We are a start-up that rents transport robots to small warehouses, and our pilot customers are waiting for their first trucks. We need a driverless pallet stacker that takes over the runs between goods-in, packing and the storage stands.

1. Volume is 60 trucks a year. The first five must be with users in six months.
2. It carries 1,200 kg, with the load's centre 600 mm from the fork face.
3. It picks EN 13698-1 pallets (1,200 x 800 x 144 mm) off the floor from the 800 mm side. The two openings there are 100 mm high and 227.5 mm wide, either side of a 145 mm middle block.
4. It sets pallets down on stands up to 1,100 mm high, which are open to the floor beneath. A full lift with full load takes 15 s at most.
5. It travels at 1.4 m/s laden on dry indoor concrete, with short ramps of 3% and dips or humps of 8 mm.
6. It is at most 2,450 mm long, 950 mm wide and 2,250 mm high, weighs at most 800 kg unladen, and turns round within a 3.7 m circle.
7. It runs on 24 V for an 8-hour shift of ten pallets an hour, 50 m each way, and recharges without staff.
8. It finds its way without changes to the building. It stops for people in both directions of travel, to ISO 3691-4. Staff can stop it at once and move it slowly by hand control.
9. One technician can reach the drive and the electronics on site without lifting the truck.
10. Build cost is at most 30,000 euros a truck, with no more than 15,000 euros of tooling in the first year.

# The design

**What the load asks for**

Half the load on one fork is 600 x 9.81 = 5.9 kN. A carried pallet's base hangs 100 mm below the fork top, so a 1,100 mm stand needs the fork top above 1,200 mm. I take the laden truck as 1,955 kg, with 755 kg estimated for the truck itself.

**Decisions**

1. **Support legs under the forks.** A counterbalanced truck has 1,200 kg about 0.75 m ahead of its front axle. With its own centre of mass 0.8 m behind that axle, it needs 1,125 kg just to balance, against 800 allowed. Legs outside the pallet make it 800 + 2 x (25 + 120) = 1,090 mm wide, against 950. So the legs enter the pallet with the forks. The load rollers stand at y = 691 and the load's centre at 675, so with the forks down the load lies 16 mm inside the wheelbase.

2. **Fork and leg section.** The lowered fork top is at 86 mm, which leaves 14 mm in the opening. Forks 180 mm wide, 380 mm between centres, leave 20 mm outside and 27.5 mm inside. Leg tops at 76 mm clear the fork's top sheet by 4 mm. The 85 mm rollers reach up into windows in the forks. Each carries about 7 kN (estimate) on two 6204 bearings and is rated at 900 kg.

3. **Folded forks with stiffeners.** A 6 mm channel alone sees 5.9 kN x 605 mm / 10,700 mm³ = 334 MPa at its root, too near the 355 MPa yield of S355. Two 12 mm stiffeners raise the section to 27,200 mm³ and bring it to 131 MPa. They run through heel and carriage plate as tenons.

4. **One steered drive wheel.** Two driven wheels steering by speed difference would turn the truck about their own axle and drag the load rollers sideways, and nothing that swivels fits into a leg under an 86 mm fork. One wheel that steers 90° each way turns the truck about the point between the load rollers. It also needs only one traction motor and gearbox.

5. **Sprung drive, unsprung castors.** Sprung castors would let a raised load lean. The swivel castors are therefore bolted rigidly to the chassis, 580 mm apart, and the drive swings on two pins. Two springs of 2.7 kN act at 263 mm, the wheel at 408 mm: 2 x 2.7 x 263 / 408 = 3.5 kN, plus about 1 kN of the drive's own weight. The wheel can rise 10 mm and drop 14 mm.

6. **Traction.** Rolling at 2% takes 384 N and a 3% ramp 575 N more, 959 N in all. The 1.5 kW motor with 22:1 gearing gives 100 N m rated, 870 N at the tyre, and 260 N m peak, 2,260 N. Ramps use the peak for seconds. The 12 N m brake gives 12 x 22 / 0.115 = 2.3 kN, or 1.2 m/s² laden, if the tyre's friction is at least 0.51.

7. **Steering.** Turning the 70 mm tyre at standstill takes about 0.6 x 4,500 N x 17.5 mm = 47 N m. The geared servo and 5:1 ring gear give 190 N m. A crossed roller bearing with a 173 kN static rating carries the 4.5 kN wheel load. A lug meets a screw head 5° past each end of the range.

8. **Chain lift at 2:1.** A cylinder that lifts directly needs about 1,150 mm of stroke, so it stands over 2,300 mm high when extended. A 625 mm ram with a pulley gives 1,250 mm of lift with a single-stage mast. Load and carriage pull about 13 kN on the chain and 26 kN on the ram. A 60 mm bore gives over 29.6 kN at 105 bar. One central leaf chain breaks at 66 kN, 5.1 times its load; two would need a wider ram head and equal tension.

9. **Mast.** The load's moment about the chain is 11.8 kN x 675 mm. Mast rollers 353 mm apart take 22.6 kN a pair, 11.3 kN each, on 3206 bearings. Each 100 x 50 x 12 channel sees 11.3 kN x 353 mm / 55,500 mm³ = 72 MPa. The clear guard in front is 15 mm polycarbonate on four posts, and the cable pulley runs 10 mm behind it. Someone leaning on its upper edge with 500 N (estimate) bends a strip 250 mm wide by 500 x 476³ / (48 x 2,300 x 70,300 mm⁴) = 6.9 mm. A 5 mm sheet would touch the pulley at 27 N. A steel bar along each rail backs the guard's side and shuts the 28 mm slot there, except for the top 35 mm below the mast head's leads. The 28 mm slot between guard and mast head stays too. Fingers fit through it, and the pulley passes 10 + 15 = 25 mm behind the guard's front face, so protection is missed there. A cover must close these openings round the leads, and the result is to be assessed with ISO 3691-4.

10. **Scanners that also navigate.** Two safety scanners look out 115 mm above the floor, front and rear. The computer finds its place from the same range data, which saves a separate navigation sensor and any marks in the building.

11. **Power.** Travel and lift take about 41 kJ a pallet, 68 kJ at 60% efficiency, so 190 W at ten an hour. With 100 W for controls, a shift needs about 2.3 kWh. The 24 V, 173 Ah lithium iron phosphate battery holds 4.2 kWh and accepts short charges through copper contacts on the flank. Lead-acid suffers under such top-ups.

12. **Cables and hose.** Two carriage cables run over a pulley beside the chain, and a sprung slider gives way by up to 25 mm as the chain lengthens. The motor's leads cross the steering joint in a loop between two clamps. The hose passes the bulkhead in a grommet. A duct on the right rail feeds the mast head.

**Making it at 60 a year**

The cost and tooling limits rule out pressings, castings and injection moulds of our own.

- Chassis, carriage, forks and skirt: laser-cut S235 and S355, bent and MAG-welded in jigs. The fork stiffeners locate themselves in heel and carriage plate as tenons.
- Legs and rails: sawn bar and rolled channel. Leg tips are milled for the roller pockets.
- Gear guards and thin covers: DC01 or S235 sheet, laser-cut, and bent where needed.
- Ram head, cross shaft, axles, pins and chain pulley: milled or turned C45. Ring gear and steering pinion: hobbed 42CrMo4.
- Light pulleys, side pads and encoder pinion: acetal, which runs dry.
- Hood: vacuum-formed ABS over one cheap tool, with 3° draft.
- Signal housing: printed PA12, with no tool.
- Bought: motors, wheel gearbox, slewing bearing, wheels, castors, cylinder, power pack, chain, battery, controllers, scanners, lamps and switches.

**Assembly and service order**

1. Weld the core, straighten the rails and ream the pivot bores in line, then close the sides and paint.
2. Fit load rollers, castors, rear scanner and cylinder.
3. Clip the pump leads to the bulkhead before the drive hides them.
4. Build the drive on the bench. Each long bolt cages its spring, so the spring brackets go on without spring force.
5. Lower the drive in, pin it, and screw the spring brackets to the bulkhead.
6. Slide the carriage into the rails from above, then fit ram head, chain and mast head.
7. Fit power pack, electronics plate, front scanner and battery, then the looms.
8. Fit deck with its loom, mast guard, nose cover and hood. The hood sits on four pegs and one screw, and the electronics face the technician behind it.

**Check against the brief**

1. Volume and first five: the hood waits for its forming tool and the weldments for their jigs. Delivery dates of bought units are still to be confirmed. Six months is therefore not shown yet, and needs a dated plan.
2. 1,200 kg at 600 mm: met by calculation in forks, chain, ram and the rails' overall bending. The rails' flanges under the rollers, heels, carriage plate, support legs and all welds, fatigue included, are not calculated here. They are to be worked out before release and then load-tested.
3. Pallet entry: the sizes fit, with 14 mm above and 20 mm at the tighter side. Over 1,170 mm of fork, 1° of heading error uses up those 20 mm, so steering in is to be tested.
4. Stand height: met; the pallet's base reaches 1,236 mm. Full lift: 1,250 mm at 100 mm/s = 12.5 s, met.
5. Speed: 1.6 m/s, met. Ramps: met on peak torque, for short ramps only. Floor: to be tested; the drive wheel follows 8 mm both ways, but the other four supports are rigid, so a castor can lift briefly.
6. Size: 2,191 x 846 x 2,005 mm over lamps, rub strip and beacon, met. Turning circle: 3.3 m, met. Mass: 755 kg is an estimate, to be weighed.
7. 24 V: met. Shift and self-charging: to be tested. The truck has its contacts, but the charging station, which isn't part of this model, must be chosen first.
8. No building changes: met by layout. Hand control and stop buttons: fitted. ISO 3691-4: to be assessed, and with it sideways tipping under a raised load, since the load rollers stand only 380 mm apart. The safety controller therefore caps speed and steering angle by fork height. With the forks above 300 mm the truck travels at no more than 0.3 m/s and 10° to begin with, so it lines up before it lifts. The final limits at every height are to come from a tilt test that allows for an 8 mm dip. With the forks raised less than 120 mm the carriage hides the rear scanner, and a carried pallet blocks it up to 129 mm. Laden or not, the truck therefore travels forks first at more than 0.3 m/s only with the forks at 160 mm or more. The 31 mm between cover the forks' sag of 5.9 kN x 1,175³ / (8 x 210,000 x 972,000 mm⁴) = 6 mm and 2 mm of roller play; what support legs, heels and carriage plate add is to be measured in the load test. Below 160 mm the safety controller holds the truck to 0.3 m/s forks first. Stopping for people is missed there, as when the truck enters a pallet, because no scanner sees them. A third safety scanner on the mast head must watch the floor ahead of the fork tips, at extra cost. Its mounting clear of the raised pulleys, its fields and its inputs on the safety controller are still to be worked out. It may be muted only as the tips enter the pallet, which would otherwise stop the truck.
9. Access: met for reaching motor, brake, steering servo and electronics under the hood. Changing the wheel or taking the drive out needs the truck on stands, so that part is missed. Question to the buyer: may these two jobs be done on stands? A wheel that comes out sideways would need an opening in skirt and chassis.
10. Cost: neither the truck nor the tooling is costed; both must be priced against 30,000 and 15,000 euros before release. Cut-and-welded steel, the formed hood, the printed housing, the single drive and the shared scanners serve it.

One more trade-off remains. Only one wheel brakes: at a friction of 0.36 it grips with 1.6 kN and slows the laden truck at about 0.8 m/s². The safety controller therefore holds it to 1.4 m/s. Down a 3% ramp it stops in 1.4² / (2 x (0.8 - 0.3)) = 2.0 m, plus 0.4 m in the 0.3 s (estimate) before the brake bites. At full speed the scanners' stop fields therefore reach 2.5 m ahead of truck and load. That is 3.8 m from the rear scanner, whose protective field goes to 5.5 m. Both stopping distance and delay are to be measured in a braking test.

The model that follows still lacks the third scanner and the cover over the openings at the mast guard's top. No truck goes to a user before both are in, and before the tilt and braking tests have settled the caps and the stop fields.

design.py (build123d, millimetres) builds the pieces and their assembly, and ends with product, the parts list, where each made piece names the folder of its shop programs. Its other words: bodies: what moves as one, the first standing still; joins: how the copies of a body hold; joints: a tree, each at 0 in the pose drawn; holds_by: the pair that keeps a setting, or hand, or load; stops: copies that meet at the end of a range; couples: gears, screws, belts and cables; rolls: how it runs on the floor; springs: their two ends; cables: drawn only; order: each copy with the way it comes from, and how far; show: about six seconds of the product at work; along: threaded on before the wire is fixed; carries: the load of its use; yearly: how many are made in a year; spec: the ratings, loads, sizes and flows of such a product; drives: what moves each axis; tools: tool points with their payload; unit: two parts of one bought reducer or screw; harnesses: wires and cables with their ends, holds and runs, cut to length. Part 1 of 5:

FILE: design.py
"""Driverless pallet stacker, 1200 kg: sprung drive and steering unit under the hood, single-stage mast, forks over support legs.

x runs across the truck, y from the hood to the fork tips, z up; the rear face of the body is y = 0.
"""
from functools import cache
from math import acos, asin, atan2, cos, degrees, pi, radians, sin, sqrt, tan

from build123d import *


SIDES = (-1, 1)
CLEAR = {3: 3.4, 4: 4.5, 5: 5.5, 6: 6.6, 8: 9, 10: 11, 12: 13.5, 16: 17.5}
PITCH = {3: 0.5, 4: 0.7, 5: 0.8, 6: 1, 8: 1.25, 10: 1.5, 12: 1.75, 16: 2, 18: 1}
CIRCLIPS = {20: (1.2, 19, 1.3, 2.6), 25: (1.2, 23.9, 1.3, 3), 30: (1.5, 28.6, 1.6, 3.5)}  # DIN 471: thickness, groove diameter and width, ring width
LEAD_IN, PRESS = 0.5, 0.02  # bearing seats: N7 in hubs, k5 on shafts

# Skirt
SKIRT_X, SKIRT_T, SKIRT_BEND, SHOULDER_R = 414, 8, 20, 330
NOSE_Y, NOSE_X, SHOULDER_Y, CORNER_Y, CORNER_X = -930, 150, -640, -100, 372
SKIRT_FOOT, SKIRT_TOP, SKIRT_CREST_Y, SKIRT_SWEEP = 30, 387, -123, 2400
NOSE_TOP, NOSE_SLOPE = 250, 17
SLOT_Z, SLOT_END = (92, 138), -408
FILLER_Y, FILLER_Z = (-388, -126), 347
FLANK_Y, FLANK_Z, FLANK_WINDOW = -245, 263, (172, 120)
FLANK_SCREWS = [(dy, dz) for dy in (-100, 100) for dz in (-5, 22)]
JACK_HOLE, LASH_HOLE = (-173, 87), (-50, 295)
LAMP_PLATE, LAMP_PLATE_Z, NOSE_LAMP_Z = (192, 88, 2), 190, 197
LAMP_PLATE_SCREWS = [(dx, dz) for dx in (-87, 87) for dz in (-36, 36)]
NOSE_COVER_T, NOSE_TAB_X, NOSE_TAB_UP, NOSE_STAY_UP, NOSE_GAP = 3, 115, 32, 172, 1.5
NOSE_TAB_T, LEDGE = 4, (120, 20, 8)
STRIP_Z, STRIP_H, STRIP_T, STRIP_WRAP = 162, 44, 12, 36
STRIP_SCREW_Y, STRIP_SCREW_ANGLES = (-125, -205, -355, -505), (23, 33)

# Side walls, deck and hood
WALL_X, WALL_T, WALL_BEND, WALL_FOOT = SKIRT_X - SKIRT_T, 5, 13, 337
ROOM_X = WALL_X - WALL_T
WALL_FRONT, WALL_LEAN = (-532, 351), 8
GRIP_HOLE, SIDE_LAMP, LAMP_SCREW, LAMP_SEAT = (-292, 729), (-259, 808), 35, 7
DECK_Z, DECK_T, DECK_KNEE, DECK_SLOPE, DECK_R = 878, 3, -270, 15, 600
DECK_FRONT, DECK_LIP, DECK_GAP_Y = 202, 17, -131
TONGUE_ROOT, TONGUE_TIP, TONGUE_END = 212, 135, 385
TONGUE_NOTCH, TONGUE_NOTCH_R, FOAM_T = 8, 160, 10
PANEL_AT, PANEL_WINDOW, PANEL_DROP, PANEL_T = 165, (204, 250), 7.5, 3
PANEL, BOSS_D = (246, 266), 14
PANEL_SCREWS = [(x, v) for x in (-114, 114) for v in (-115, 70)]
EYE, STOP_BUTTON, HOLDER = (360, -77), (363, -262), (235, -292)
PENDANT_SOCKET, HOLDER_T = (20, 355), 3
HOOD_X, HOOD_T, HOOD_GAP, HOOD_DRAFT, HOOD_FLANK = 404, 4, 4, 3, 45
HOOD_ROWS = [(250, -550, 228, -778, -815), (850, -466, 200, -685, -721)]  # height, rear edge, crease x and y, front
HOOD_TOP, HOOD_TOP_R, HOOD_CROWN, HOOD_EDGE = (-390, 131), 680, 6, 12
HOOD_FOOT, HOOD_FOOT_SLOPE = (-535, 356), 9
HOOD_NOTCH = [(200, -35), (125, 143, 60)]  # under the tongue
PEG_X, PEG_UP, PEG_TAB_Z = 382, (60, 370), -15
HOOD_SCREW_ANGLE, HOOD_WASHER_T = 114, 1.2

# Mast
RAIL_X, RAIL_Y, RAIL_W, RAIL_H, RAIL_T = 267, -55, 50, 100, 12
RAIL_FRONT, MAST_TOP = RAIL_Y - RAIL_H / 2, 1838
HEAD_Y, HEAD_H, HEAD_T = -181, 95, 6
HEAD_BOLTS = [(y, z) for y in (-80, -30) for z in (1762, 1820)]
SHELF_Y, SHELF_X, SHELF_T = (-250, -135), 118, 5
SHELF_SLOT, SHELF_SLOTS = (45, 7), [(s * 55, -236) for s in SIDES]
GUARD_X, GUARD_Z, GUARD_T, POST_L = 286, (890, 1715), 15, 28
GUARD_BAR_X, GUARD_BAR_T = 254, 8
GUARD_POSTS = [(x, z) for x in (-238, 238) for z in (922, 1674)]
DUCT_Z, DUCT_W, DUCT_D, DUCT_T = (899, 1725), 60, 15, 1.5
DUCT_SCREWS = [955 + 125 * k for k in range(7)]
ZONE_Z, ZONE_SCREW_X, ZONE_SENSOR_X = 1556, 240, 200
ZONE_SCREWS, ZONE_SENSOR_SCREWS = ([(x, ZONE_Z + dz) for dz in (-10, 10)] for x in (ZONE_SCREW_X, ZONE_SENSOR_X))
BOX_Y, BOX_FOOT, BOX_TOP, BOX_H, BOX_D, BOX_T, BOX_LID_T = -137, 184, 122, 115, 84, 3, 2
BOX_RIM, BOX_RIM_T = 8, 2
BOX_SCREWS = [(-77, 11), (77, 11), (-50, 104), (50, 104)]
BOX_FEET, BOX_INLET = [(x, d) for x in (-52, 52) for d in (16, 66)], (15, 20)
BOX_LAMP_Z, AERIAL = 50, (-30, 92)
BEACON_SCREWS = [(0, -22), (0, 22)]
SPOT_Y, SPOT_PIVOT_Z, SPOT_DROP, SPOT_TILT, SPOT_LUG = -222, 1795, 75, 8, 64
SPOT_SCREWS = [(s * 14, SPOT_Y - 11) for s in SIDES]

# Legs and forks; the forks suit the EN 13698-1 pallet
TRACK, LEG_W, LEG_Z, LEG_Y = 190, 120, (31, 76), (-300, 560)
TIP_END, TIP_FOOT, TIP_TAPER, TIP_POCKET, TIP_RECESS = 863, 26, 770, (94.4, 150), 5
TIP_RAMP, TIP_NICHE = 10, [(-17, 10), (17, 10), (17, 60, 8), (-17, 60, 8)]
ROLLER_Y, ROLLER_D, ROLLER_W, AXLE_D = 691, 85, 90, 20
FORK_W, FORK_H, FORK_T, FORK_TOP, FORK_TAPER, FORK_END, FORK_TIP = 180, 58, 6, 86, 1080, 1245, 55
FORK_WINDOW, FORK_WINDOW_Y, FORK_WINDOW_BELLY = (84, 155), 705, 100
STIFFENER_T, TIP_SENSOR_Z, SENSOR_TAB_Y, SENSOR_TAB_T = 12, -32, FORK_END - 30, 4
STIFFENER_Y, STIFFENER_TOP, WELD_BEVEL, TENON_PLAY, TENON_SHOULDER = (17, 950), -15, 5, 0.5, 4
LEAD_TUBE_D, LEAD_TUBE_WALL = 8, 1
PLATE_Y, PLATE_X, PLATE_T, PLATE_TOP = 25, 328, 20, 456
PLATE_FACE = PLATE_Y + PLATE_T
HEEL_T, HEEL_TOP, HEEL_X = 25, 190, (80, 312)
HEEL_BEVEL, HEEL_GUSSET_T, HEEL_GUSSET_DEPTH, OPENING_R = 12, 12, 50, 4
HEEL_GUSSET_X = TRACK - FORK_W / 2 + FORK_T - HEEL_GUSSET_T
FORK_ROOT = PLATE_FACE + HEEL_T
COVER_T, COVER_SCREWS, COVER_LOW = 2, [(-250, 412), (250, 412)], (59, 62)
COVER_FACE = PLATE_FACE + POST_L + COVER_T
CHEEK_X, CHEEK_T, MAST_ROLLER_Z = 192, 20, (122, 475)
MAST_ROLLER_D, MAST_ROLLER_X, STUB_END = RAIL_H - 2 * RAIL_T - 0.5, 222, 251
SIDE_PLAY, PAD_SHIM_T = 0.5, 0.5  # shims under the pads set this play in the welded mast
FLAP_AXIS, FLAP_W, FLAP_DOWN, FLAP_UP, FLAP_T, FLAP_TILT = (62, 262), 190, 160, 30, 2, 12
FLAP_STAND = 8 * cos(radians(FLAP_TILT)) + FLAP_UP * sin(radians(FLAP_TILT))
FLAP_SPRING, FLAP_SENSOR, FLAP_GAP, SENSOR_L = (-45, 172), (78, 192), 1.5, 60
FLAP_SPRING_D, FLAP_WIRE = 16, 1.2
FLAP_FITTED = FLAP_AXIS[0] - PLATE_FACE + FLAP_STAND / cos(radians(FLAP_TILT)) + (FLAP_AXIS[1] - FLAP_SPRING[1] - FLAP_SPRING_D / 2) * tan(radians(FLAP_TILT))

# Lift; heights of carriage and ram are those with the forks down
STROKE, RAISED = 1250, 120
FOOT_Z, FOOT_T, BARREL_TOP, BARREL_D, ROD_D = 265, 20, 1080, 70, 45
BORE_D, BARREL_PAD_Z, PORT_Z = 60, 740, 292
PORT_OUT, PORT_D, PORT_PITCH, PORT_DEPTH, ADAPTOR_L = 45, 16.66, 1.337, 12, 37  # G3/8 to ISO 1179
PULLEY_Z, CHAIN_R, CHAIN_H, SHAFT_D = 1190, 55, 15, 30
CABLE_PULLEY_X, CABLE_PULLEY_D, CABLE_PULLEY_W, CABLE_GROOVES = 65, 136, 60, (20, 45)
GUIDE_X, GUIDE_W, CABLE_TREAD = -226, 22, 122
CABLE_R = CABLE_TREAD / 2 + 3.2
RAM_HEAD_W, RAM_HEAD_DROP, SHAFT_SCREW_X = 70, 95, 26
RAM_SLOT = [(-17.2, -66, 10), (17.2, -66, 10), (17.2, 50), (-17.2, 50)]
FIXED_ANCHOR_Z, ANCHOR_BLOCK_Z = 940, 400
CABLE_X, MAST_CABLE_D = [CABLE_PULLEY_X + groove for groove in CABLE_GROOVES], 6
TAKE_UP, TAKE_UP_TRAVEL, SLIDER = (sum(CABLE_X) / 2, RAIL_Y - CABLE_R, 807), (-3, 25), (64, 18, 10)
TAKE_UP_D, TAKE_UP_WIRE, TAKE_UP_FITTED, TAKE_UP_FREE = 16, 1.2, 50, 100  # 11 to 17 N on each mast cable
CABLE_GLAND_L, GUIDE_BORE = 17, 8.5

# Frame
CROSS_T, BULKHEAD_Y, BULKHEAD_T, BULKHEAD_TOP = 15, -335, 10, 740
BULKHEAD_FACE, CROSS_FACE = BULKHEAD_Y - BULKHEAD_T, RAIL_FRONT - CROSS_T
TRAY_T, REAR_WALL_T, REAR_WALL_TOP, EYE_PLATE_T, GUSSET_T = 8, 5, 870, 20, 10
MAST_TIE = (20, 30)
TRAY_Z = WALL_FOOT + TRAY_T
CASTOR, CASTOR_H, CASTOR_D, CASTOR_TRAIL, CASTOR_BOLTS = (290, -420), 160, 125, 35, 84
CASTOR_PLATE_T, FLOOR_Z, FLOOR_T = 15, 84, 6
SCANNER_Y, SCANNER_Z, SCANNER_SCREWS = -792, 80, [(x, z) for x in (-25, 25) for z in (75, 110)]
SCANNER_FEET = [(x, SCANNER_Y + 32) for x in (-28, 28)]
BATTERY, BATTERY_Y, BATTERY_BOLTS = (620, 180, 380), -230, [(x, y) for x in (-328, 328) for y in (-60, 60)]
PACK, PACK_MOUNTS, PUMP_FLANGE = (300, 510), [(dx, dz) for dx in (-35, 35) for dz in (-22, 22)], 96
PACK_POSTS, PACK_PLATE_T = [(dx, dz) for dx in (-70, 70) for dz in (-28, 28)], 6
DECK_LUG_X, DECK_LUG_Z = 385, 762

# Drive, steering and suspension
STEER_Y, WHEEL_D, WHEEL_W, WHEEL_STUD_R = -560, 230, 70, 40
HELICAL_RATIO, BEVEL_RATIO, LAYSHAFT_X = 4.4, 5, 81
MODULE, RING_TEETH, PINION_TEETH, BACKLASH, STEER_GEARBOX = 3, 100, 20, 0.2, 50
PINION_X = MODULE * (RING_TEETH + PINION_TEETH) / 2
RING_Z, RING_W, RING_STEP, RING_LAND = 290, 25, 2, 212
PINION_Z, PINION_W, KEY_SEAT, KEY_TOP, SENSOR_Z, SENSOR_TEETH_W, SENSOR_HUB = 288, 28, 6.5, 12.8, 298, 14, (26, 30)
SERVO_SEAT, ANGLE_SEAT, SUB_HOLE = 50, 36, 236
SLEW_D, SLEW_OD, SLEW_H, SLEW_INNER_R, SLEW_OUTER_R, SLEW_BOLTS = 160, 295, 35, 92, 135, 12
SLEW_Z = RING_Z + RING_W + RING_STEP
SLEW_TOP, SLEW_PILOT, SUB_T = SLEW_Z + SLEW_H, 3, 20
SUB_Z = SLEW_TOP - SLEW_PILOT
SUB_TOP = SUB_Z + SUB_T
SUB_X, SUB_FRONT, GEAR_GUARD_Z, GEAR_GUARD_T = 235, -165, 278, 1.5
MOTOR_D, MOTOR_H, BRAKE_H, BRAKE_R, SERVO_BOLT_R = 150, 190, 48, 56, 47
PIVOT, PIVOT_D, ARM_X, ARM_T, PIVOT_CHEEK_X = (-152, 108), 25, 156, 20, 180
ARM_JIG_HOLES = [(-235, 118), (-420, 170)]
SPRING, SPRING_D, SPRING_WIRE, SPRING_FITTED, SPRING_FREE = (120, -415), 70, 10, 144, 190  # 2.7 kN each, 4.5 kN on the wheel
BUMP, DROOP, SPRING_SUNK, SLEEVE_SLOT = 7, 10, 4, (44, 22)  # the wheel rises 10 and drops 14
BRACKET_W, BRACKET_T, BRACKET_CORNER_R, BRACKET_BOLTS = 112, 12, 35, [(x, z) for x in (-44, 44) for z in (-60, -96)]
RISE_STOP_D, RISE_STOP_WALL, STOP_WASHER_D, STOP_WASHER_T = 30, 8, 48, 6
SPRING_FOOT = SUB_TOP - SPRING_SUNK
SPRING_TOP, SLEEVE_L = SPRING_FOOT + SPRING_FITTED, BUMP + SUB_T - SPRING_SUNK + DROOP
LUG_ANGLE, LUG_T, LUG_RISE, LUG_W, END_STOP_ANGLE = 135, 12, 8, 28, 105  # the lug meets a screw's head at 95 degrees each way

# Electrics: middle (x, z) of each unit on the electronics plate, then its width, height and depth
GEAR_T, EAR_T = 8, 4.5
GEAR_FACE = BULKHEAD_FACE - GEAR_T
GEAR_SCREWS = [(-370, 345), (-230, 345), (-380, 715), (-150, 728), (120, 545), (203, 545)]
MODULES = {"Traction inverter": (-292, 445, 170, 130, 55), "Main contactor": (-360, 640, 56, 70, 55), "Fuse block": (-278, 660, 50, 110, 55), "Converter": (-350, 245, 84, 56, 35), "Horn": (-274, 245, 56, 56, 35),
           "Steering controller": (0, 452, 116, 84, 36), "Safety controller": (45, 680, 100, 84, 70), "Navigation computer": (160, 672, 96, 100, 55)}
BOARD_AT, BOARD, BOARD_RISE = (-128, 665), (200, 100, 1.6), 10
BOARD_HOLES = [(x, y) for x in (-94, 0, 94) for y in (-42, 42)]
BOARD_SOCKETS = {ref: nets.split() for ref, nets in {
    "J1": "VIN GND", "J2": "+24V NOSE +24V HORN CANH CANL", "J3": "+24V LEFT CANH CANL", "J4": "+24V START PAUSE RESET CALL ON MANUAL SLOW +24V GND CANH CANL +24V GND CANH CANL",
    "J5": "+24V GND FLAP -", "J6": "+24V GND TIP_L TIP_R", "J7": "+24V RIGHT +24V SPOT +24V BEACON +24V TAIL +24V GND ZONE -"}.items()}
SOCKET_AT = {"J1": (-18, -41), "J2": (20, -41), "J3": (-72, 41), "J4": (-32, 41), "J5": (22, 41), "J6": (42, 41), "J7": (72, 41)}
SOCKET_PEGS = {"J4": (-8.36, 8.36), "J7": (-5.36, 5.36)}  # Micro-Fit 43045 headers; the short ones have one peg in the middle
LOOM_HOLE, HOSE_HOLE, CHEEK_HOLE, CHARGE_HOLE, MAST_HOLE = (-223, 210), (275, 218), (-220, 260), (371, -275), (300, 790)
BULKHEAD_PASS, LOOM_PASS, SHELF_PASS = 36, 48, 22
CABLE_POST = (-305, 480)
SCANNER_PLUG_Z, SCANNER_PLUG_OUT, SCANNER_SOCKET_PITCH, SCANNER_WINDOW, SCANNER_PAD_T = 130, 30, 22, (30, 50), 15
CLIP_W, CLIP_T, CLIP_LINER, CLIP_LEGS, CLIP_REACH, PUMP_CLIP_D, MOTOR_CLIP_D = 15, 1, 1.8, 2.2, 20, 20, 22
PLATE_CLIP_SCREW, BULKHEAD_CLIP_SCREWS = (-235, 295), [(-50, 285), (125, 285), (192, 410)]
ENCODER, ENCODER_EARS, JUNCTION, JUNCTION_EARS, WIRE_LUG_Z = (-120, 150), 48, (TAKE_UP[0], 342), 42, 300
CHARGER, CHARGER_T, PAD_T, PAD_SUNK = (280, 132), 10, 6, 5.5
CHARGER_RAMP, CHARGER_SINK = (30, 7), (14, 5.5)  # the charger's shoes run up the ramps and over the sunk screws
CONTACT_POST_D, CONTACT_POST_L = 12, 5
POWER_PAD, POWER_PADS, POWER_STUDS = (176, 28), [(0, -47), (0, 47)], (-70, 70)
PILOT_PAD, PILOT_PADS = (70, 20), [(u, v) for u in (-53, 53) for v in (-14, 14)]
DISPLAY_AT, DISPLAY_HOLE = (0, 0), (104, 70)
BUTTONS, SELECTORS = [(x, 88) for x in (-66, -22, 22, 66)], [(x, -88) for x in (-62, 62, 0)]  # on, manual (the key), slow


# ---------------------------------------------------------------- planes and shared features

LOW = (Align.CENTER, Align.CENTER, Align.MIN)
HIGH = (Align.CENTER, Align.CENTER, Align.MAX)
UP, DOWN, FORE, AFT, LEFT, RIGHT = (0, 0, 1), (0, 0, -1), (0, -1, 0), (0, 1, 0), (-1, 0, 0), (1, 0, 0)


def level(z):
    """Sketch in x and y; thickness upward."""
    return Plane.XY.offset(z)


def flank(x):
    """Sketch in y and z; thickness to the right."""
    return Plane.YZ.offset(x)


def across(y):
    """Sketch in x and z; thickness toward the hood."""
    return Plane.XZ.offset(-y)


def pointing(origin, way):
    """A place whose z axis points that way."""
    return Plane(origin, x_dir=(0, 1, 0) if abs(Vector(way).X) > 0.999 else Vector(RIGHT) - Vector(way) * Vector(way).X, z_dir=way).location


def polar(radius, angle):
    return radius * cos(radians(angle)), radius * sin(radians(angle))


def circle_of(radius, count, start=0):
    return [polar(radius, start + 360 * k / count) for k in range(count)]


def moved(spots, du, dv):
    return [(u + du, v + dv) for u, v in spots]


def both_sides(half):
    """The corners of a right half, followed by those of the left."""
    return [*half, *[(-u, *rest) for u, *rest in half[::-1]]]


def rounded_line(corners, closed=False):
    """Straights and arcs through corners (u, v) or (u, v, radius)."""
    points, marks = [Vector(c[0], c[1]) for c in corners], []
    for k, (corner, p) in enumerate(zip(corners, points)):
        if len(corner) < 3:
            marks.append((p, None, p))
            continue
        a, b = (points[k - 1] - p).normalized(), (points[(k + 1) % len(points)] - p).normalized()
        half, r = acos(a.dot(b)) / 2, corner[2]
        marks.append((p + a * (r / tan(half)), p + (a + b).normalized() * (r / sin(half) - r), p + b * (r / tan(half))))
    edges = []
    for k, (start, middle, end) in enumerate(marks):
        if middle is not None:
            edges.append(Edge.make_three_point_arc(start, middle, end))
        if closed or k + 1 < len(marks):
            edges.append(Edge.make_line(end, marks[(k + 1) % len(marks)][0]))
    return edges


def outline(corners):
    """The face inside rounded corners."""
    return Face(Wire(rounded_line(corners, closed=True)))


def inside_of(corners, t):
    """The same corners, t to the left of the way they run."""
    points, out = [Vector(c[0], c[1]) for c in corners], []
    ways = [(b - a).normalized() for a, b in zip(points, points[1:])]
    for k, (corner, p) in enumerate(zip(corners, points)):
        a, b = ways[max(k - 1, 0)], ways[min(k, len(ways) - 1)]
        q = p + Vector(-a.Y - b.Y, a.X + b.X) * (t / (1 + a.dot(b)))
        out.append((q.X, q.Y, *[r - t if a.cross(b).Z > 0 else r + t for r in corner[2:]]))
    return out


def bent(corners, t):
    """Section of a bent sheet: one face runs through the corners, and the metal lies to the left of it."""
    return outline([*corners, *inside_of(corners, t)[::-1]])


def pins(spots, d, plane=Plane.XY, reach=(-500, 500)):
    """Round cutters square to a plane."""
    return [plane.location * Pos(u, v, reach[0]) * Solid.make_cylinder(d / 2, reach[1] - reach[0]) for u, v in spots]


def sunk(places, size, depth=20):
    """Cutters for ISO 10642 screws whose heads are flush at these places."""
    head, shank = 1.12 * size, CLEAR[size] / 2
    cutter = Solid.revolve(Plane.XZ * outline([(0, 1), (head, 1), (head, 0), (shank, shank - head), (shank, -depth), (0, -depth)]), 360, Axis.Z)
    return [place * cutter for place in places]


def on(plane, spots):
    return [plane.location * Pos(u, v) for u, v in spots]


def under(plane, spots):
    return [plane.location * Pos(u, v) * Rot(180, 0, 0) for u, v in spots]


def frame_of(u0, u1, v0, v1, r=None):
    return [(u, v, r) if r else (u, v) for u, v in ((u0, v0), (u1, v0), (u1, v1), (u0, v1))]


def centred(w, h, r=None, at=(0, 0)):
    return frame_of(at[0] - w / 2, at[0] + w / 2, at[1] - h / 2, at[1] + h / 2, r)


def plate(corners, t, holes=(), windows=()):
    """A flat piece: outline, thickness, holes as (diameter, places), and windows."""
    with BuildPart() as piece:
        with BuildSketch():
            add(outline(corners))
            for d, spots in holes:
                with Locations(*spots):
                    Circle(d / 2, mode=Mode.SUBTRACT)
            for window in windows:
                add(outline(window), mode=Mode.SUBTRACT)
        extrude(amount=t, dir=UP)
    return piece.part


def bracket(corners, t, width, cutters=()):
    """A bent strip: its section lies in y and z, its width along x."""
    with BuildPart() as piece:
        with BuildSketch(Plane.YZ):
            add(bent(corners, t))
        extrude(amount=width / 2, both=True)
        for cutter in cutters:
            add(cutter, mode=Mode.SUBTRACT)
    return piece.part


def turned(profile):
    """A round piece about z from the corners (diameter, z) of its section; a third number is a chamfer."""
    points, section = [Vector(c[0] / 2, c[1]) for c in profile], []
    for k, (corner, p) in enumerate(zip(profile, points)):
        near = (points[k - 1], points[(k + 1) % len(points)])
        section += [p + (q - p).normalized() * corner[2] for q in near] if len(corner) > 2 else [p]
    with BuildPart() as piece:
        with BuildSketch(Plane.XZ):
            add(outline([(p.X, p.Y) for p in section]))
        revolve(axis=Axis.Z)
    return piece.part


def ring(bore, d, z0, z1):
    return turned([(bore, z0), (d, z0), (d, z1), (bore, z1)])


def block(x0, x1, y0, y1, z0, z1, r=None):
    return Solid.extrude(Pos(0, 0, z0) * outline(frame_of(x0, x1, y0, y1, r)), (0, 0, z1 - z0))


def hexagon(flats, z0, z1):
    return Solid.extrude(Pos(0, 0, z0) * outline(circle_of(flats / sqrt(3), 6)), (0, 0, z1 - z0))


def unit(bodies, cutters=()):
    """The outside of a bought unit."""
    with BuildPart() as piece:
        for body in bodies:
            add(body)
        for cutter in cutters:
            add(cutter, mode=Mode.SUBTRACT)
    return piece.part


# ---------------------------------------------------------------- skirt, walls, deck and hood

SKIRT_LINE = [(0, NOSE_Y), (NOSE_X, NOSE_Y, SKIRT_BEND), (SKIRT_X, SHOULDER_Y, SHOULDER_R), (SKIRT_X, CORNER_Y, SKIRT_BEND), (CORNER_X, 0, SKIRT_BEND), (RAIL_X, 0)]
SHOULDER_ANGLE = degrees(atan2(SKIRT_X - NOSE_X, SHOULDER_Y - NOSE_Y))
SHOULDER_CENTRE = (SKIRT_X - SHOULDER_R, SHOULDER_Y + SHOULDER_R * tan(radians(SHOULDER_ANGLE / 2)))
NOSE_PLANE = Plane((0, NOSE_Y + SKIRT_T / 2, NOSE_TOP), RIGHT, (0, *polar(1, 90 + NOSE_SLOPE)))
DECK_PLANE = Plane((0, DECK_KNEE, DECK_Z), RIGHT, (0, *polar(1, 90 + DECK_SLOPE)))
DECK_CREST = DECK_KNEE + DECK_R * tan(radians(DECK_SLOPE / 2))
PANEL_PLANE = Plane(DECK_PLANE.location * Pos(0, -PANEL_AT, -DECK_T - PANEL_DROP))
HOOD_PLANE = Plane((0, WALL_FRONT[0] - HOOD_GAP, WALL_FRONT[1]), RIGHT, (0, *polar(1, 180 - WALL_LEAN)))
FOOT_PLANE = Plane((0, *HOOD_FOOT), RIGHT, (0, *polar(1, 90 + HOOD_FOOT_SLOPE)))
HOOD_SCREW_PLANE = Plane(Pos(0, *HOOD_TOP) * pointing((0, *polar(HOOD_TOP_R, HOOD_SCREW_ANGLE)), (0, *polar(1, HOOD_SCREW_ANGLE))))
NOSE_SCREWS = [(-NOSE_TAB_X, NOSE_TAB_UP), (NOSE_TAB_X, NOSE_TAB_UP), (0, NOSE_STAY_UP)]
CHARGE_STUDS = [(u, v) for _, v in POWER_PADS for u in POWER_STUDS]
PLAIN_STUDS, LUG_STUDS = CHARGE_STUDS[::2], CHARGE_STUDS[1::2]
DISPLAY_SCREWS = moved([(-59, 0), (59, 0)], *DISPLAY_AT)


def skirt_top(y):
    sweep_down = SKIRT_SWEEP - sqrt(SKIRT_SWEEP ** 2 - min(y - SKIRT_CREST_Y, 0) ** 2)
    return SKIRT_TOP - sweep_down if y > SHOULDER_Y - 100 else NOSE_TOP + (y - NOSE_PLANE.origin.Y) * tan(radians(NOSE_SLOPE))


def wall_front(z):
    return WALL_FRONT[0] + (z - WALL_FRONT[1]) * tan(radians(WALL_LEAN)), z


def down_deck(distance, depth=0):
    """y and z of a point so far down the deck's slope from its knee."""
    p = DECK_PLANE.from_local_coords((0, -distance, -depth))
    return p.Y, p.Z


def on_deck(x, y):
    """A place square to the rolled part of the deck."""
    rise = sqrt(DECK_R ** 2 - (y - DECK_CREST) ** 2)
    return Plane((x, y, DECK_Z - DECK_R + rise), RIGHT, (0, y - DECK_CREST, rise))


def strip_screws(stand_off):
    straight = [pointing((SKIRT_X + stand_off, y, STRIP_Z), RIGHT) for y in STRIP_SCREW_Y]
    return straight + [Pos(*SHOULDER_CENTRE, STRIP_Z) * Rot(0, 0, -a) * pointing((SHOULDER_R + stand_off, 0, 0), RIGHT) for a in STRIP_SCREW_ANGLES]


@cache
def half_skirt():
    with BuildPart() as skirt:
        with BuildSketch(level(SKIRT_FOOT)):
            add(bent(SKIRT_LINE, SKIRT_T))
        extrude(amount=SKIRT_TOP - SKIRT_FOOT, dir=UP)
        # the top edge sweeps down to the nose, square to the plate all the way
        for edge in rounded_line(inside_of(SKIRT_LINE, SKIRT_T / 2))[:5]:
            steps, stations = 1 if edge.center().Y < SHOULDER_Y - 100 and edge.geom_type == GeomType.LINE else 6, []
            for k in range(steps + 1):
                p, out = edge @ (k / steps), (edge % (k / steps)).cross(Vector(UP)) * SKIRT_T
                stations.append(Wire.make_polygon([p + out * s + Vector(0, 0, z) for s, z in ((-1, skirt_top(p.Y) - 0.2), (1, skirt_top(p.Y) - 0.2), (1, 400), (-1, 400))]))
            add(Solid.make_loft(stations), mode=Mode.SUBTRACT)
        with BuildSketch(Plane.YZ):
            add(outline(frame_of(NOSE_Y - 20, SLOT_END, *SLOT_Z, 8)))
            add(outline(frame_of(*FILLER_Y, FILLER_Z, 400)))
            add(outline(centred(*FLANK_WINDOW, 8, (FLANK_Y, FLANK_Z))))
            with Locations(JACK_HOLE):
                Circle(7)
        extrude(amount=SKIRT_X + 1, dir=RIGHT, mode=Mode.SUBTRACT)
        corner = pointing(((SKIRT_X + CORNER_X) / 2, *LASH_HOLE), Vector(-CORNER_Y, SKIRT_X - CORNER_X).normalized())
        add(pins([(0, 0)], 18, Plane(corner), (-15, 5)), mode=Mode.SUBTRACT)
        add(pins(moved(FLANK_SCREWS, FLANK_Y, FLANK_Z), 6, Plane.YZ), mode=Mode.SUBTRACT)
        with BuildSketch(across(NOSE_Y)):
            add(outline(centred(130, 62, 8, (0, LAMP_PLATE_Z - 4))))
            with Locations(*moved(LAMP_PLATE_SCREWS, 0, LAMP_PLATE_Z)):
                Circle(2)
        extrude(amount=-SKIRT_T, mode=Mode.SUBTRACT)
    return skirt.part


def make_right_skirt():
    with BuildPart() as skirt:
        add(half_skirt())
        for place in strip_screws(0):
            add(pins([(0, 0)], 6, Plane(place), (-15, 5)), mode=Mode.SUBTRACT)
    return skirt.part


def make_left_skirt():
    with BuildPart() as skirt:
        add(half_skirt())
        mirror(about=Plane.YZ, mode=Mode.REPLACE)
    return skirt.part


def make_skirt_filler():
    y0, y1 = FILLER_Y[0] + 1, FILLER_Y[1] - 4
    with BuildPart() as filler:
        with BuildSketch():
            with BuildLine():
                top = ThreePointArc(*[(y, skirt_top(y)) for y in (y0, (y0 + y1) / 2, y1)])
                Polyline(top @ 1, (y1, FILLER_Z + 1.5), (y0, FILLER_Z + 1.5), top @ 0)
            make_face()
        extrude(amount=SKIRT_T, dir=UP)
    return filler.part


def make_right_wall():
    corner, rear, end = inside_of(SKIRT_LINE, SKIRT_T)[-3:]
    deck = inside_of([(10, DECK_Z), (DECK_KNEE, DECK_Z, DECK_R), down_deck(300)], DECK_T)
    with BuildPart() as wall:
        with BuildSketch(level(WALL_FOOT)):
            add(bent([(WALL_X, -550), (*corner[:2], WALL_BEND), (*rear[:2], WALL_BEND), end], WALL_T))
        extrude(amount=DECK_Z - WALL_FOOT, dir=UP)
        with BuildSketch(Plane.YZ):
            add(outline([*deck, (-560, 900), (10, 900)]))
            add(outline([wall_front(900), (-570, 900), (-570, 300), (SHOULDER_CENTRE[1], 300), (SHOULDER_CENTRE[1], 355), wall_front(352.5)]))
            add(outline([down_deck(DECK_FRONT - 6.6), down_deck(DECK_FRONT - 3.6, DECK_LIP + 0.5), down_deck(230, DECK_LIP + 0.5), down_deck(230)][::-1]))
            with Locations(GRIP_HOLE):
                SlotOverall(84, 41)
        extrude(amount=SKIRT_X, dir=RIGHT, mode=Mode.SUBTRACT)
        add(pins([SIDE_LAMP], 14, Plane.YZ), mode=Mode.SUBTRACT)
        add(pins(moved([(-LAMP_SCREW, 0), (LAMP_SCREW, 0)], *SIDE_LAMP), 4, Plane.YZ), mode=Mode.SUBTRACT)
    return wall.part


def make_left_wall():
    with BuildPart() as wall:
        add(make_right_wall())
        mirror(about=Plane.YZ, mode=Mode.REPLACE)
    return wall.part


def tongue_plan(inset=0):
    """The tongue, with the shallow notch in its tip."""
    corners = inside_of(both_sides([(2 - TONGUE_ROOT, -DECK_FRONT), (-TONGUE_TIP, -TONGUE_END, 90)]), inset)
    return outline(corners) - Pos(0, TONGUE_NOTCH - TONGUE_END - TONGUE_NOTCH_R) * Face(Wire.make_circle(TONGUE_NOTCH_R + inset))


def make_deck():
    corner, rear, end = inside_of(SKIRT_LINE, SKIRT_T)[-3:]
    run = [(end[1], DECK_Z), (DECK_KNEE, DECK_Z, DECK_R)]
    with BuildPart() as deck:
        # two wings with a lip, and between them the tongue that carries the controls
        with BuildSketch(flank(TONGUE_ROOT), flank(-WALL_X)):
            add(bent([*run, (*down_deck(DECK_FRONT), 2 * DECK_T), down_deck(DECK_FRONT, DECK_LIP)], DECK_T))
        extrude(amount=WALL_X - TONGUE_ROOT, dir=RIGHT)
        with BuildSketch(flank(-TONGUE_ROOT)):
            add(bent([*run, down_deck(DECK_FRONT)], DECK_T))
        extrude(amount=2 * TONGUE_ROOT, dir=RIGHT)
        with BuildSketch(DECK_PLANE):
            add(tongue_plan())
        extrude(amount=DECK_T, dir=-DECK_PLANE.z_dir)
        with BuildSketch(DECK_PLANE.offset(1)):
            add(outline(centred(*PANEL_WINDOW, 15, (0, -PANEL_AT))))
            with Locations(*[(s * TONGUE_ROOT, -DECK_FRONT + 4) for s in SIDES]):
                SlotOverall(16, 4, rotation=90)
            with Locations((PENDANT_SOCKET[0], -PENDANT_SOCKET[1])):
                Circle(8.15)
        extrude(amount=25, dir=-DECK_PLANE.z_dir, mode=Mode.SUBTRACT)
        with BuildSketch(level(DECK_Z)):
            add(outline(both_sides([(RAIL_X + 20, DECK_GAP_Y, 8), (RAIL_X + 20, end[1]), (*rear[:2], WALL_BEND), corner[:2], (420, corner[1]), (420, 20)])))
            with Locations(*[(s * EYE[0], EYE[1]) for s in SIDES]):
                Circle(CLEAR[16] / 2)
        extrude(amount=DECK_T, dir=DOWN, mode=Mode.SUBTRACT)
        for s in SIDES:
            add(pins([(0, 0)], 22.3, on_deck(s * STOP_BUTTON[0], STOP_BUTTON[1]), (-10, 5)), mode=Mode.SUBTRACT)  # IEC 60947-5-1 panel hole
    return deck.part


def make_tongue_seal():  # self-adhesive, under the tongue's edge
    with BuildPart() as seal:
        with BuildSketch():
            add(tongue_plan())
            add(tongue_plan(FOAM_T), mode=Mode.SUBTRACT)
            add(outline(frame_of(-TONGUE_ROOT, TONGUE_ROOT, -DECK_FRONT - 5, 0)), mode=Mode.SUBTRACT)
        extrude(amount=FOAM_T, dir=UP)
    return seal.part


def hood_section(row, inset):
    """The hood's plan at one height: flat flanks, round shoulders, and a shallow front between two creases."""
    z, rear, crease_x, crease_y, front = row
    flank_at = lambda ahead: (HOOD_X - ahead * tan(radians(HOOD_DRAFT)), rear - ahead)
    guide = [(0, front), (crease_x / 2, front), (crease_x, crease_y), (crease_x + 120, crease_y + 85), flank_at(HOOD_FLANK + 70), flank_at(HOOD_FLANK), flank_at(-90)]
    nose, _, *shoulder, end = inside_of(guide, inset)
    left = lambda p: (-p[0], p[1])
    edges = [Edge.make_three_point_arc(left(shoulder[0]), nose, shoulder[0]), Edge.make_bezier(*shoulder), Edge.make_line(shoulder[-1], end), Edge.make_line(end, left(end)),
             Edge.make_line(left(end), left(shoulder[-1])), Edge.make_bezier(*map(left, shoulder[::-1]))]
    return Face(Wire(edges))


@cache
def hood_body(inset, back=0):
    """The hood as a solid, so much inside its outer face; z is the way it leaves the tool."""
    own, reach = HOOD_PLANE.location.inverse(), HOOD_X + 16
    with BuildPart() as body:
        for row in HOOD_ROWS:
            with BuildSketch(Plane(own * Pos(0, 0, row[0]))):
                add(hood_section(row, inset))
        loft(ruled=True)
        barrel, r = Plane(own * Pos(0, *HOOD_TOP)), HOOD_TOP_R - inset
        with BuildSketch(barrel):
            with BuildLine():
                crown = ThreePointArc((-reach, r - HOOD_CROWN), (0, r), (reach, r - HOOD_CROWN))
                Polyline(crown @ 1, (reach, 0), (-reach, 0), crown @ 0)
            make_face()
        revolve(axis=Axis(barrel.origin, barrel.x_dir), revolution_arc=180, mode=Mode.INTERSECT)
        fillet(body.faces().sort_by(Axis.Y)[-1].edges().sort_by(Axis.Z)[1:], HOOD_EDGE - inset)
        split(bisect_by=level(-back))
    return body.part


def make_hood():
    with BuildPart() as hood:
        add(hood_body(0))
        add(hood_body(HOOD_T, 5), mode=Mode.SUBTRACT)
        split(bisect_by=Plane(HOOD_PLANE.location.inverse() * FOOT_PLANE.location))
        with BuildSketch(Plane.XZ):
            add(hood_notch())
        extrude(amount=600, both=True, mode=Mode.SUBTRACT)
        add(pins([(0, 0)], 7, hood_hole(), (-10, 5)), mode=Mode.SUBTRACT)
    return hood.part


def hood_hole():
    """Where the screw goes that locks the hood on its pegs."""
    return Plane(HOOD_PLANE.location.inverse() * HOOD_SCREW_PLANE.location)


def hood_notch():
    """Room under the tongue for the switches."""
    return outline(both_sides(HOOD_NOTCH))


def hood_flank_x(z):
    return HOOD_X - HOOD_T - 0.1 - z * tan(radians(HOOD_DRAFT)) / cos(radians(WALL_LEAN)) - PEG_X


def make_hood_block():  # glued inside the hood
    with BuildPart() as piece:
        with BuildSketch(Plane.XZ):
            Polygon((-14, 2), (hood_flank_x(2), 2), (hood_flank_x(42), 42), (-14, 42), align=None)
        extrude(amount=10, both=True)
        add(pins([(0, 0)], 6), mode=Mode.SUBTRACT)
    return piece.part


def make_hood_catch():  # reaches from the tongue under the hood, and takes its screw
    tip, heel = [tuple(HOOD_SCREW_PLANE.from_local_coords((0, v, -HOOD_T - 0.2)))[1:] for v in (-8, 16)]
    depth = -DECK_PLANE.to_local_coords(Vector(0, *heel)).Z
    section = [down_deck(304, DECK_T), (*down_deck(326, DECK_T), 6), (*down_deck(344, depth), 3), (*heel, 6), tip]
    return bracket(section, 3, 14, pins([(0, 0)], 5, HOOD_SCREW_PLANE, (-10, 0)))


def make_peg_tab():
    return plate([(-18, -18, 6), (ROOM_X - PEG_X, -18), (ROOM_X - PEG_X, 18), (-18, 18, 6)], 3, [(12, [(0, 0)])])


def make_nose_cover():
    # the outline follows the inside of the skirt, and runs on under the hood
    inner = rounded_line(inside_of(SKIRT_LINE, SKIRT_T + NOSE_GAP))
    up_slope = lambda p: (p.X, (p.Y - NOSE_PLANE.origin.Y) / cos(radians(NOSE_SLOPE)))
    nose, horn = up_slope(Vector(inside_of(SKIRT_LINE, SKIRT_T + NOSE_GAP)[1][:2])), up_slope(inner[3] @ 0.2)
    edge = both_sides([(*nose, 11), up_slope(inner[3] @ 0), horn, (horn[0] - 45, horn[1]), (200, NOSE_STAY_UP + 14, 60)])
    with BuildPart() as cover:
        add(Pos(0, 0, -NOSE_COVER_T) * plate(edge, NOSE_COVER_T))
        add(sunk(on(Plane.XY, NOSE_SCREWS), 4), mode=Mode.SUBTRACT)
    return cover.part


def under_nose(distance):
    p = NOSE_PLANE.from_local_coords((0, distance, -NOSE_COVER_T))
    return p.Y, p.Z


def nose_height(y):
    return y, under_nose(0)[1] + (y - under_nose(0)[0]) * tan(radians(NOSE_SLOPE))


def make_nose_tab():
    y = NOSE_Y + SKIRT_T
    return bracket([under_nose(NOSE_TAB_UP + 12), (*nose_height(y), 2 * NOSE_TAB_T), (y, NOSE_TOP - 38)], NOSE_TAB_T, 26, pins([(0, NOSE_TAB_UP)], 4, NOSE_PLANE, (-8, 0)))


def ledge_place(s):
    """On the inside of the skirt's slant, under the edge of the nose cover."""
    slant = rounded_line(inside_of(SKIRT_LINE, SKIRT_T + NOSE_GAP))[2]
    low, high = (NOSE_PLANE.from_local_coords((s * p.X, (p.Y - NOSE_PLANE.origin.Y) / cos(radians(NOSE_SLOPE)), -NOSE_COVER_T)) for p in (slant @ 0, slant @ 0.7))
    inward = Vector(UP).cross(high - low).normalized() * s
    gap = (high - Vector(s * NOSE_X, NOSE_Y)).dot(inward) - SKIRT_T
    return Plane(high + inward * (LEDGE[2] / 2 - gap), high - low, inward * -s).location * Pos(0, -LEDGE[1] / 2, -LEDGE[2] / 2)


def make_nose_ledge():
    return plate(centred(*LEDGE[:2], 3), LEDGE[2])


def make_lamp_plate():
    rise = NOSE_LAMP_Z - LAMP_PLATE_Z
    return plate(centred(*LAMP_PLATE[:2], 4), LAMP_PLATE[2], [(CLEAR[4], LAMP_PLATE_SCREWS), (14, [(0, rise)]), (CLEAR[4], [(-LAMP_SCREW, rise), (LAMP_SCREW, rise)])], [centred(30, 11, 5, (0, -29))])


def make_blanking_plate():
    with BuildPart() as blank:
        add(plate(centred(224, 128, 4), 5))
        add(sunk(on(level(5), FLANK_SCREWS), 6), mode=Mode.SUBTRACT)
    return blank.part


def make_rub_strip():
    x, r = SKIRT_X + STRIP_T, SHOULDER_R + STRIP_T
    lead = r * tan(radians(STRIP_WRAP / 2))
    corner = Vector(x, SHOULDER_CENTRE[1] - lead)
    end = corner + Vector(polar(lead + 1, -90 - STRIP_WRAP))
    with BuildPart() as strip:
        with BuildSketch(level(STRIP_Z)):
            add(bent([(end.X, end.Y), (corner.X, corner.Y, r), (x, CORNER_Y)], STRIP_T))
        extrude(amount=STRIP_H / 2, both=True)
        add(sunk(strip_screws(STRIP_T), 6), mode=Mode.SUBTRACT)
    return strip.part


def make_charging_block():
    half, (run, fall) = CHARGER[0] / 2, CHARGER_RAMP
    with BuildPart() as insulator:
        add(plate(centred(*CHARGER, 4), CHARGER_T, [(CLEAR[6], PLAIN_STUDS), (CONTACT_POST_D, LUG_STUDS), (CLEAR[4], PILOT_PADS)]))
        with BuildSketch(level(CHARGER_T)):
            for (w, h), spots in ((POWER_PAD, POWER_PADS), (PILOT_PAD, PILOT_PADS)):
                with Locations(*spots):
                    RectangleRounded(w + 0.6, h + 0.6, 5.3)
        extrude(amount=-PAD_SUNK, mode=Mode.SUBTRACT)
        with Locations(*on(level(CHARGER_T), FLANK_SCREWS)):
            CounterBoreHole(CLEAR[6] / 2, CHARGER_SINK[0] / 2, CHARGER_SINK[1])
        with BuildSketch(Plane.XZ):
            for s in SIDES:
                add(outline([(s * (half - run), CHARGER_T), (s * half, CHARGER_T - fall), (s * half, CHARGER_T)]))
        extrude(amount=CHARGER[1], both=True, mode=Mode.SUBTRACT)
    return insulator.part


def make_contact_post():  # longer than the block is thick under the pad, so that screw and spring washer clamp pad, post and lug metal to metal
    d, neck = CONTACT_POST_D - 0.2, CHARGER_T - PAD_SUNK
    return turned([(CLEAR[6], -CONTACT_POST_L), (16, -CONTACT_POST_L), (16, -0.1), (d, -0.1), (d, neck, 0.3), (CLEAR[6], neck)])


def contact_pad(size, spots, screw):
    with BuildPart() as pad:
        add(plate(centred(*size, 5), PAD_T))
        add(sunk(on(level(PAD_T), spots), screw), mode=Mode.SUBTRACT)
    return pad.part


def make_power_contact():
    return contact_pad(POWER_PAD, [(u, 0) for u in POWER_STUDS], 6)


def make_pilot_contact():
    return contact_pad(PILOT_PAD, [(0, 0)], 4)


def make_deck_lug():
    knee = down_deck(0, DECK_T)
    corner = (BULKHEAD_FACE, knee[1] - (knee[0] - BULKHEAD_FACE) * tan(radians(DECK_SLOPE)), 6)
    return bracket([(BULKHEAD_FACE, DECK_LUG_Z - 12), corner, down_deck(115, DECK_T)], 3, 22, pins([(0, DECK_LUG_Z)], CLEAR[8], Plane.XZ))


def make_panel_boss():
    return turned([(5, 0), (BOSS_D, 0, LEAD_IN), (BOSS_D, PANEL_DROP), (5, PANEL_DROP)])


def make_panel_seal():  # self-adhesive closed-cell foam, which the panel squeezes to the bosses' length
    with BuildPart() as seal:
        with BuildSketch():
            RectangleRounded(*PANEL, 8)
            RectangleRounded(*PANEL_WINDOW, 15, mode=Mode.SUBTRACT)
            with Locations(*[(x + BOSS_D * x / abs(x), v) for x, v in PANEL_SCREWS]):
                SlotCenterToCenter(2 * BOSS_D, BOSS_D, mode=Mode.SUBTRACT)
        extrude(amount=FOAM_T, dir=UP)
    return seal.part


def make_control_panel():
    # the switch holes are 22.3 to IEC 60947-5-1
    return plate(centred(*PANEL, 8), PANEL_T, [(CLEAR[5], PANEL_SCREWS), (22.3, BUTTONS + SELECTORS), (CLEAR[4], DISPLAY_SCREWS)], [centred(*DISPLAY_HOLE, 2, DISPLAY_AT)])


def make_pendant_holder():
    w, l, h, t, tab = 36, 57, 46, HOLDER_T, 28
    with BuildPart() as holder:
        Box(2 * w - 20, 2 * l - 20, t, align=LOW)
        for turn, reach, aside in ((0, l, 0), (180, l, -11), (90, w, 26), (270, w, 26)):
            add(Rot(0, 0, turn) * Pos(aside, 0, 0) * bracket([(0, 0), (reach, 0, 2 * t), (reach, h)], t, tab))
    return holder.part


# ---------------------------------------------------------------- chassis and legs

REAR_SCANNER_SCREWS = moved(SCANNER_SCREWS, 0, SCANNER_Z)
ENCODER_SCREWS = moved([(-ENCODER_EARS, 0), (ENCODER_EARS, 0)], *ENCODER)
SPRING_BRACKET_BOLTS = [p for s in SIDES for p in moved(BRACKET_BOLTS, s * SPRING[0], SPRING_TOP)]
BARREL_SCREWS = [(-18, BARREL_PAD_Z), (18, BARREL_PAD_Z)]
SLIDER_STOPS = [(TAKE_UP[0] - SLIDER[0] / 2 + 3, TAKE_UP[2] + dz) for dz in (TAKE_UP_TRAVEL[0] - 4.25, TAKE_UP_TRAVEL[1] + SLIDER[2] + 4.25)]
PLUG_WINDOW = centred(*SCANNER_WINDOW, 4, (0, SCANNER_Z + SCANNER_PLUG_Z))
CASTOR_HOLES = centred(CASTOR_BOLTS, CASTOR_BOLTS)


def make_leg():
    with BuildPart() as leg:
        with BuildSketch():
            RectangleRounded(LEG_W, LEG_Z[1] - LEG_Z[0], 2)
        extrude(amount=LEG_Y[1] - LEG_Y[0])
    return leg.part


def tip_plan():
    return outline(both_sides([(LEG_W / 2, LEG_Y[1] - ROLLER_Y), (LEG_W / 2, TIP_TAPER - ROLLER_Y), (32, TIP_END - ROLLER_Y, 20)]))


def make_leg_tip():
    with BuildPart() as tip:
        with BuildSketch(level(TIP_FOOT)):
            add(tip_plan())
            RectangleRounded(*TIP_POCKET, 12, mode=Mode.SUBTRACT)
        extrude(amount=LEG_Z[1] - TIP_FOOT, dir=UP)
        with BuildSketch(Plane.YZ):  # ramp
            start, (run, rise) = TIP_TAPER - ROLLER_Y, polar(120, TIP_RAMP)
            Polygon((start, TIP_FOOT), (start + run, TIP_FOOT), (start + run, TIP_FOOT + rise), align=None)
        extrude(amount=LEG_W, both=True, mode=Mode.SUBTRACT)
        with BuildSketch(flank(LEG_W / 2 - TIP_RECESS), flank(-LEG_W / 2)):  # room for the axle's circlips
            add(outline(TIP_NICHE))
        extrude(amount=TIP_RECESS, dir=RIGHT, mode=Mode.SUBTRACT)
        add(pins([(0, ROLLER_D / 2)], AXLE_D, Plane.YZ), mode=Mode.SUBTRACT)
    return tip.part


def circlip_groove(d, z, way, size):
    groove, width = CIRCLIPS[size][1:3]
    return [(d, z), (groove, z), (groove, z + way * width), (d, z + way * width)][::way]


def make_roller_axle():
    d, half, seat = AXLE_D - 0.03, LEG_W / 2 - 0.5, LEG_W / 2 - TIP_RECESS + 0.1
    return turned([(0, -half), (d, -half, 1), *circlip_groove(d, -seat, -1, AXLE_D), *circlip_groove(d, seat, 1, AXLE_D), (d, half, 1), (0, half)])


def make_cross_plate():
    inner, outer = TRACK - LEG_W / 2 - 0.3, TRACK + LEG_W / 2 + 0.3
    edge = [(inner, SKIRT_FOOT), (inner, LEG_Z[1]), (outer, LEG_Z[1]), (outer, SKIRT_FOOT), (WALL_X, SKIRT_FOOT), (WALL_X, WALL_FOOT)]
    return plate(both_sides(edge), CROSS_T, [(50, [(0, PORT_Z)]), (28, [ENCODER]), (CLEAR[5], REAR_SCANNER_SCREWS), (5, ENCODER_SCREWS)], [PLUG_WINDOW])


def make_bulkhead():
    foot, inner, outer = CASTOR_H + CASTOR_PLATE_T, ARM_X - 8, PIVOT_CHEEK_X
    edge = [(inner, foot), (inner, 295, 10), (outer, 295, 10), (outer, foot), (WALL_X, foot), (WALL_X, WALL_FOOT), (ROOM_X, WALL_FOOT), (ROOM_X, DECK_LUG_Z + 18), (DECK_LUG_X - 16, DECK_LUG_Z + 18, 8), (DECK_LUG_X - 30, BULKHEAD_TOP, 10)]
    holes = [(10, SPRING_BRACKET_BOLTS), (6, GEAR_SCREWS + BULKHEAD_CLIP_SCREWS), (8, [(s * DECK_LUG_X, DECK_LUG_Z) for s in SIDES]), (BULKHEAD_PASS, [HOSE_HOLE, LOOM_HOLE]), (12, [PLATE_CLIP_SCREW])]
    return plate(both_sides(edge), BULKHEAD_T, holes)

def make_pivot_cheek():
    edge = [(LEG_Y[0] + 15, LEG_Z[1]), (CROSS_FACE, LEG_Z[1]), (CROSS_FACE, WALL_FOOT), (BULKHEAD_Y, WALL_FOOT), (BULKHEAD_Y, CASTOR_H)]
    return plate(edge, ARM_T, [(PIVOT_D, [PIVOT]), (100, [CHEEK_HOLE])])


def make_battery_tray():
    return plate(frame_of(-ROOM_X, ROOM_X, BULKHEAD_Y, RAIL_FRONT), TRAY_T, [(8, moved(BATTERY_BOLTS, 0, BATTERY_Y)), (LOOM_PASS, [CHARGE_HOLE])])


def make_rear_wall():
    return plate(frame_of(-ROOM_X, ROOM_X, TRAY_Z, REAR_WALL_TOP), REAR_WALL_T, [(CLEAR[8], BARREL_SCREWS), (LOOM_PASS, [MAST_HOLE]), (5, SLIDER_STOPS)])


def make_mast_tie():  # takes the 1.5 kN with which the chain's anchor tilts the cylinder
    with BuildPart() as tie_bar:
        add(plate(centred(2 * RAIL_X, MAST_TIE[1], at=(0, BARREL_PAD_Z)), MAST_TIE[0], [(CLEAR[8], BARREL_SCREWS)]))
        add(pins([(TAKE_UP[0], RAIL_FRONT - REAR_WALL_T - TAKE_UP[1])], 8, across(BARREL_PAD_Z)), mode=Mode.SUBTRACT)
    return tie_bar.part


def make_pack_plate():  # the power pack comes off with it, from the hood side
    return plate(centred(162, 80, 8), PACK_PLATE_T, [(CLEAR[8], PACK_MOUNTS + PACK_POSTS)])


def make_castor_plate():
    x, y = WALL_X - CASTOR[0], STRIP_SCREW_Y[2] - CASTOR[1]
    relief = [(x, y - 10), (x - 8, y - 10, 3), (x - 8, y + 10, 3), (x, y + 10)]  # for the tip of a screw of the rub strip
    return plate([(-75, -62, 15), (x, -62), *relief, (x, 100), (-75, 100, 15)], CASTOR_PLATE_T, [(CLEAR[10], CASTOR_HOLES)])


def make_nose_floor():
    line = inside_of(SKIRT_LINE, SKIRT_T + 0.2)
    with BuildPart() as floor:
        with BuildSketch():
            add(outline(both_sides([line[1], line[2], (line[2][0], -480)])))
            add(outline(frame_of(-SKIRT_X, SKIRT_X, -540, -470)), mode=Mode.SUBTRACT)
            with Locations((0, STEER_Y)):
                Circle(180, mode=Mode.SUBTRACT)
            with Locations((0, SCANNER_Y - 53)):
                Circle(50, mode=Mode.SUBTRACT)
            with Locations(*SCANNER_FEET):
                Circle(3, mode=Mode.SUBTRACT)
        extrude(amount=FLOOR_T, dir=UP)
    return floor.part


def make_scanner_bracket():  # stands in the scanner's blind sector and props the nose cover
    foot, t = FLOOR_Z + FLOOR_T, 4
    section = [under_nose(NOSE_STAY_UP + 12), (*nose_height(SCANNER_Y), 2 * t), (SCANNER_Y, foot, 2 * t), (SCANNER_Y + 46, foot)]
    shoulders = [block(min(s * 15, s * 50), max(s * 15, s * 50), -850, -700, 255, 330) for s in SIDES]
    holes = [*pins(SCANNER_FEET, CLEAR[6], reach=(0, 100)), *pins(REAR_SCANNER_SCREWS, CLEAR[5], across(SCANNER_Y)), Solid.extrude(across(SCANNER_Y) * outline(PLUG_WINDOW), (0, t, 0))]
    return bracket(section, t, 80, [*shoulders, *holes, *pins([(0, NOSE_STAY_UP)], 4, NOSE_PLANE, (-9, 0))])


def make_scanner_pad():
    (x, z, r), top = PLUG_WINDOW[1], SCANNER_Z + 158
    return plate(both_sides([(42, SCANNER_Z + 60, 6), (42, top, 6), (x, top, r), (x, z, r)]), SCANNER_PAD_T, [(CLEAR[5], REAR_SCANNER_SCREWS)])


def make_eye_plate():
    corner, rear, end = inside_of(SKIRT_LINE, SKIRT_T + WALL_T + 0.2)[-3:]
    way = [(RAIL_X, RAIL_Y + 24), (RAIL_X + 22, RAIL_Y + 24, 8), (RAIL_X + 22, RAIL_Y - 30, 8), (RAIL_X, RAIL_Y - 30)]
    return plate([(RAIL_X, RAIL_FRONT), (corner[0], RAIL_FRONT), corner[:2], (*rear[:2], 10), end, *way], EYE_PLATE_T, [(16, [EYE])])


def make_cylinder_foot():
    return plate(both_sides([(62, RAIL_FRONT), (62, 10, 15)]), FOOT_T, [(30.5, [(0, RAIL_Y)])])


def make_foot_gusset():
    return plate([(RAIL_FRONT, FOOT_Z), (-2, FOOT_Z), (-2, FOOT_Z + 10), (RAIL_FRONT + 25, WALL_FOOT - 4), (RAIL_FRONT, WALL_FOOT - 4)], GUSSET_T)


# ---------------------------------------------------------------- mast

def mast_rail():
    """The channel stands along z with its back on y = 0."""
    with BuildPart() as rail:
        with BuildSketch(level(LEG_Z[1])):
            Rectangle(RAIL_H, RAIL_W, align=(Align.CENTER, Align.MIN))
            with Locations((0, RAIL_T)):
                Rectangle(RAIL_H - 2 * RAIL_T, RAIL_W, align=(Align.CENTER, Align.MIN), mode=Mode.SUBTRACT)
        extrude(amount=MAST_TOP - LEG_Z[1])
        add(pins(moved(HEAD_BOLTS, -RAIL_Y, 0), 10, Plane.XZ), mode=Mode.SUBTRACT)
    return rail.part


def make_left_rail():
    return mast_rail()


def make_right_rail():
    with BuildPart() as rail:
        add(mast_rail())
        add(pins([(0, z) for z in DUCT_SCREWS], 4, Plane.XZ), mode=Mode.SUBTRACT)
        add(pins([(RAIL_X - x, z) for x, z in ZONE_SCREWS], 5, Plane.YZ, (-RAIL_H, 0)), mode=Mode.SUBTRACT)
    return rail.part


def make_mast_head():
    x = RAIL_X + HEAD_T
    with BuildPart() as head:
        with BuildSketch(level(MAST_TOP - HEAD_H)):
            add(bent(both_sides([(-x, RAIL_Y + RAIL_H / 2), (-x, HEAD_Y, 14)]), HEAD_T))
        extrude(amount=HEAD_H, dir=UP)
        add(pins(HEAD_BOLTS, CLEAR[10], Plane.YZ), mode=Mode.SUBTRACT)
    return head.part
